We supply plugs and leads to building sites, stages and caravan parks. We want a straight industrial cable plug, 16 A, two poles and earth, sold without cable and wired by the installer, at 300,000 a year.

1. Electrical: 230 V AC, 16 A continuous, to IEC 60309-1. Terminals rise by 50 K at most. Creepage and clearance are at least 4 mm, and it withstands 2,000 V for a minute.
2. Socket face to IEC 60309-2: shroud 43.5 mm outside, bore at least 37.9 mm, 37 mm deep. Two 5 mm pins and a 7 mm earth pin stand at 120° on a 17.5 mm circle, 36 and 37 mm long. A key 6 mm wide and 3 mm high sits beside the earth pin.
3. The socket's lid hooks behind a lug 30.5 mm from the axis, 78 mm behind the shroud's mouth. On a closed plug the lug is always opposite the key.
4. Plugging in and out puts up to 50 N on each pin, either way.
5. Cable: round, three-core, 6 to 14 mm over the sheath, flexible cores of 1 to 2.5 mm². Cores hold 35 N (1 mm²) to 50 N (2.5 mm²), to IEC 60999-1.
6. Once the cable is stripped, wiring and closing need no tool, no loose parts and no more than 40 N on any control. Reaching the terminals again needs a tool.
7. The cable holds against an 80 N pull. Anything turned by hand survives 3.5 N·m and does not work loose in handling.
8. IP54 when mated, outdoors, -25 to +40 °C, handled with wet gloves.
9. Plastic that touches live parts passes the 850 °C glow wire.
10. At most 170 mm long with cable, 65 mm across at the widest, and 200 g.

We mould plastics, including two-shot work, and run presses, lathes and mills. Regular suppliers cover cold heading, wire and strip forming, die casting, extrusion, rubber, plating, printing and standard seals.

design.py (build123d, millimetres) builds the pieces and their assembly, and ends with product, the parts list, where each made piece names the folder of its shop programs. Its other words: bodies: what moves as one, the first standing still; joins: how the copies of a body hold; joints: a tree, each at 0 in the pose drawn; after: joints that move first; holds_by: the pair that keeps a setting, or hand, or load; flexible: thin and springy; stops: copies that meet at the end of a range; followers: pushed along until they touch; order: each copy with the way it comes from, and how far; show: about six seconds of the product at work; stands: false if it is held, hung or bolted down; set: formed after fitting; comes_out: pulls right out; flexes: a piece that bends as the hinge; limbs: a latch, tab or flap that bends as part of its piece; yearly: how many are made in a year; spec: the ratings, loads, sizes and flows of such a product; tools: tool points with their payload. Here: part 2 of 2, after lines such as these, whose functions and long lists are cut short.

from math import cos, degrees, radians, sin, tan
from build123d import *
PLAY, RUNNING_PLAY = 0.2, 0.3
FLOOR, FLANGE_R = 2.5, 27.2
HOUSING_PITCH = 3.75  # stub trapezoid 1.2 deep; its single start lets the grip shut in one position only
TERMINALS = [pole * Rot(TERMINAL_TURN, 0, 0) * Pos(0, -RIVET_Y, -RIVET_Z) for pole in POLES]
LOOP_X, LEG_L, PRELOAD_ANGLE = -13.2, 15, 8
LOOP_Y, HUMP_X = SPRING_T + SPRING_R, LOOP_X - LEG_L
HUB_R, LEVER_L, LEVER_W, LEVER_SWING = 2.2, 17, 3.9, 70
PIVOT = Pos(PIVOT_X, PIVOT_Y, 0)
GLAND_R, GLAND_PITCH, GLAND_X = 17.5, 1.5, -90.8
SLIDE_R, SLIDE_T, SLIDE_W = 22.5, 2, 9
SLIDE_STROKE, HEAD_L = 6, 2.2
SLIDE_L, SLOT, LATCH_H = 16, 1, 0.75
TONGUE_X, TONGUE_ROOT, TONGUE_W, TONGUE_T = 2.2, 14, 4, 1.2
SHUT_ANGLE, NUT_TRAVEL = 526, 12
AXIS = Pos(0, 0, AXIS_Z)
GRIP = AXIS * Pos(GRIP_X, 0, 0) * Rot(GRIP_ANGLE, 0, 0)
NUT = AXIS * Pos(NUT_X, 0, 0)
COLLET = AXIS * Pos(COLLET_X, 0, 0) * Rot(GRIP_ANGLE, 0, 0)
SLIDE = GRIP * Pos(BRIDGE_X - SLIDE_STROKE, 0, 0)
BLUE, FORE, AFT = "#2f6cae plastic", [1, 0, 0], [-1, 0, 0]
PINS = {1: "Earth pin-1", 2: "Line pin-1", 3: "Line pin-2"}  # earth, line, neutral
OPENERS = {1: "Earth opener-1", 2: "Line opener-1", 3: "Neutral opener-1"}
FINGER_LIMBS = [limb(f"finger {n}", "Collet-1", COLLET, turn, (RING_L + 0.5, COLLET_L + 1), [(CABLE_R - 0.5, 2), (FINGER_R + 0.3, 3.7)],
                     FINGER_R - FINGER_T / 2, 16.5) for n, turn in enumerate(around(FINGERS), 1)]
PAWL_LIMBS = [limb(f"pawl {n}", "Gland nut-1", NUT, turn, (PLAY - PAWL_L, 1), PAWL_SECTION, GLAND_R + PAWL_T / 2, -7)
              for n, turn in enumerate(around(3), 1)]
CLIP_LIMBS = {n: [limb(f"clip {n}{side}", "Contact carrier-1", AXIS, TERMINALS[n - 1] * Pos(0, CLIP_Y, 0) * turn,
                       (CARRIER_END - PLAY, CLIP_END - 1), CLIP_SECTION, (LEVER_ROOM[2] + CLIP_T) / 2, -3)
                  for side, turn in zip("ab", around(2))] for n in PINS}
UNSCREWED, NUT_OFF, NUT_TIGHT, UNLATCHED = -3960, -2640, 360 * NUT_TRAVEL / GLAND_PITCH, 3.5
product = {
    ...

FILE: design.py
    "joints": [
        {"name": "housing", "type": "screw", "on": "front", "moves": "grip", "at": GRIP.position, "axis": FORE,
         "pitch": HOUSING_PITCH, "range": [UNSCREWED, SHUT_ANGLE], "comes_out": True},
        # Only unlocking needs the tongue pressed, with a screwdriver; in locking its ramp bends it
        {"name": "lock", "type": "slide", "on": "grip", "moves": "slide", "at": (SLIDE * Pos(SLIDE_L / 2, 0, SLIDE_R)).position,
         "axis": FORE, "range": [0, SLIDE_STROKE], "after": {"housing": SHUT_ANGLE, "tongue": UNLATCHED},
         "holds_by": ["Locking slide-1", "Grip housing-1"]},
        {"name": "gland", "type": "screw", "on": "grip", "moves": "nut", "at": NUT.position, "axis": FORE,
         "pitch": GLAND_PITCH, "range": [NUT_OFF, NUT_TIGHT], "comes_out": True, "holds_by": ["Gland nut-1", "Grip housing-1"]},
        # With the nut off, only the seal's flange holds the collet, and it pulls out
        {"name": "clamp", "type": "slide", "on": "grip", "moves": "collet", "at": COLLET.position, "axis": FORE, "range": [0, NUT_TRAVEL]},
        *[{"name": f"leg {n}", "type": "hinge", "on": "front", "moves": f"spring {n}", "flexes": f"Clamp spring-{n}",
           "at": (AXIS * TERMINALS[n - 1] * Pos(LOOP_X, LOOP_Y, 0)).position, "axis": TERMINALS[n - 1].z_axis.direction,
           "range": [0, 12]} for n in PINS],
        *[{"name": f"terminal {n}", "type": "hinge", "on": "front", "moves": f"opener {n}",
           "at": (AXIS * TERMINALS[n - 1] * PIVOT).position, "axis": -TERMINALS[n - 1].z_axis.direction, "range": [0, LEVER_SWING],
           "after": {"housing": UNSCREWED}, "holds_by": [f"Clamp spring-{n}", OPENERS[n]]} for n in PINS],
    ],
    "stops": [
        {"joint": "housing", "at": SHUT_ANGLE, "between": ["Grip housing-1", "Front housing-1"]},
        {"joint": "gland", "at": NUT_TIGHT, "between": ["Gland nut-1", "Grip housing-1"]},  # a cable stops it sooner
        {"joint": "lock", "at": 0, "between": ["tongue", "Grip housing-1"]},
        {"joint": "lock", "at": SLIDE_STROKE, "between": ["Locking slide-1", "Grip housing-1"]},
        *[{"joint": f"terminal {n}", "at": at, "between": [OPENERS[n], "Contact carrier-1"]} for n in PINS for at in (0, LEVER_SWING)],
    ],
    # Tongue, fingers and pawls bend along their length
    "limbs": [
        {"name": "tongue", "of": "Locking slide-1", "axis": -SLIDE.y_axis.direction, "range": [0, 7],
         "at": (SLIDE * Pos(TONGUE_ROOT - PLAY, 0, SLIDE_R + SLIDE_T - TONGUE_T / 2)).position,
         "box": [[TONGUE_X - PLAY, -TONGUE_W / 2 - PLAY, SLIDE_R], [TONGUE_ROOT - PLAY, TONGUE_W / 2 + PLAY, FLANGE_R]]},
        *FINGER_LIMBS, *PAWL_LIMBS, *[cheek for n in PINS for cheek in CLIP_LIMBS[n]],
    ],
    "followers": [{"joint": "clamp", "between": ["Thrust ring-1", "Gland nut-1"], "toward": -1},
                  *[{"joint": arm["name"], "between": [arm["name"], "Grip housing-1"], "toward": -1} for arm in FINGER_LIMBS + PAWL_LIMBS],
                  *[{"joint": arm["name"], "between": [arm["name"], OPENERS[n]], "toward": -1} for n in PINS for arm in CLIP_LIMBS[n]],
                  *[{"joint": f"leg {n}", "between": [f"Clamp spring-{n}", OPENERS[n]], "toward": -1} for n in PINS]],
    "order": [
        # A jig squeezes the spring while the bar's tip goes through its eye
        *[{"group": f"contact {n}", "steps": [{"put": [f"Current bar-{n}"]}, {"put": [pin], "from": FORE, "travel": 10},
                                              {"put": [f"Clamp spring-{n}"], "from": AFT, "travel": 30}]}
          for n, pin in PINS.items()],
        {"put": ["Contact carrier-1"]},
        {"put": list(OPENERS.values()), "from": FORE, "travel": 45},
        *[{"put": [f"@contact {n}"], "from": FORE, "travel": 35} for n in PINS],
        {"put": ["Front housing-1"], "from": FORE, "travel": 65},
        {"group": "grip", "steps": [
            {"put": ["Grip housing-1"]},
            {"put": ["Housing seal-1"], "from": FORE, "travel": 15},
            {"put": ["Locking slide-1"], "path": [[-15, 0, 0], [0, 0, 20]]},
            {"put": ["Collet-1"], "from": AFT, "travel": 30},
            {"group": "seal", "steps": [{"put": ["Thrust ring-1"]}, {"put": ["Cable seal-1"], "from": FORE, "travel": 10}]},
            {"put": ["@seal"], "from": AFT, "travel": 20},
            {"group": "nut", "steps": [{"put": ["Gland nut-1"]}, {"put": ["Nut skin-1"], "from": AFT, "travel": 30}]},
            {"put": ["@nut"], "from": AFT, "travel": 15}]},
        {"put": ["@grip"], "from": AFT, "travel": 45},
        {"put": ["Label-1"], "from": [0, 0, 1], "travel": 15},
    ],
    "show": [
        {"move": {"housing": UNSCREWED}, "seconds": 1.2},
        {"move": {f"terminal {n}": LEVER_SWING for n in PINS}, "seconds": 0.5},
        {"move": {f"terminal {n}": 0 for n in PINS}, "seconds": 0.5},
        {"move": {"housing": SHUT_ANGLE}, "seconds": 1.6},
        {"move": {"tongue": UNLATCHED}, "seconds": 0.1},
        {"move": {"lock": SLIDE_STROKE}, "seconds": 0.5},
        {"move": {"tongue": 0}, "seconds": 0.1},
        {"move": {"gland": NUT_TIGHT}, "seconds": 2},
    ],
    "stands": False,
    "spec": {
        "mates": [["Front housing-1", "CEE 16 3 plug"]],
        "swap": {"pull": AFT, "grip": "Grip housing-1", "release": "the socket's lid", "live": True, "tools": False},
        # 10 kA holds only behind the supply's 16 A fuse, and IP54 only when cabled, shut and mated
        "volts": 230, "amps": 16, "hz": 50, "ka": 10, "bil_kv": 4, "watts_lost": 0.6, "ip": 54, "grams": 150,
        "loads": [{"on": "Collet-1", "newtons": 80, "way": AFT}, {"joint": "gland", "newton_metres": 3.5},
                  *[{"on": pin, "newtons": 50, "way": AFT} for pin in PINS.values()]],
    },
}
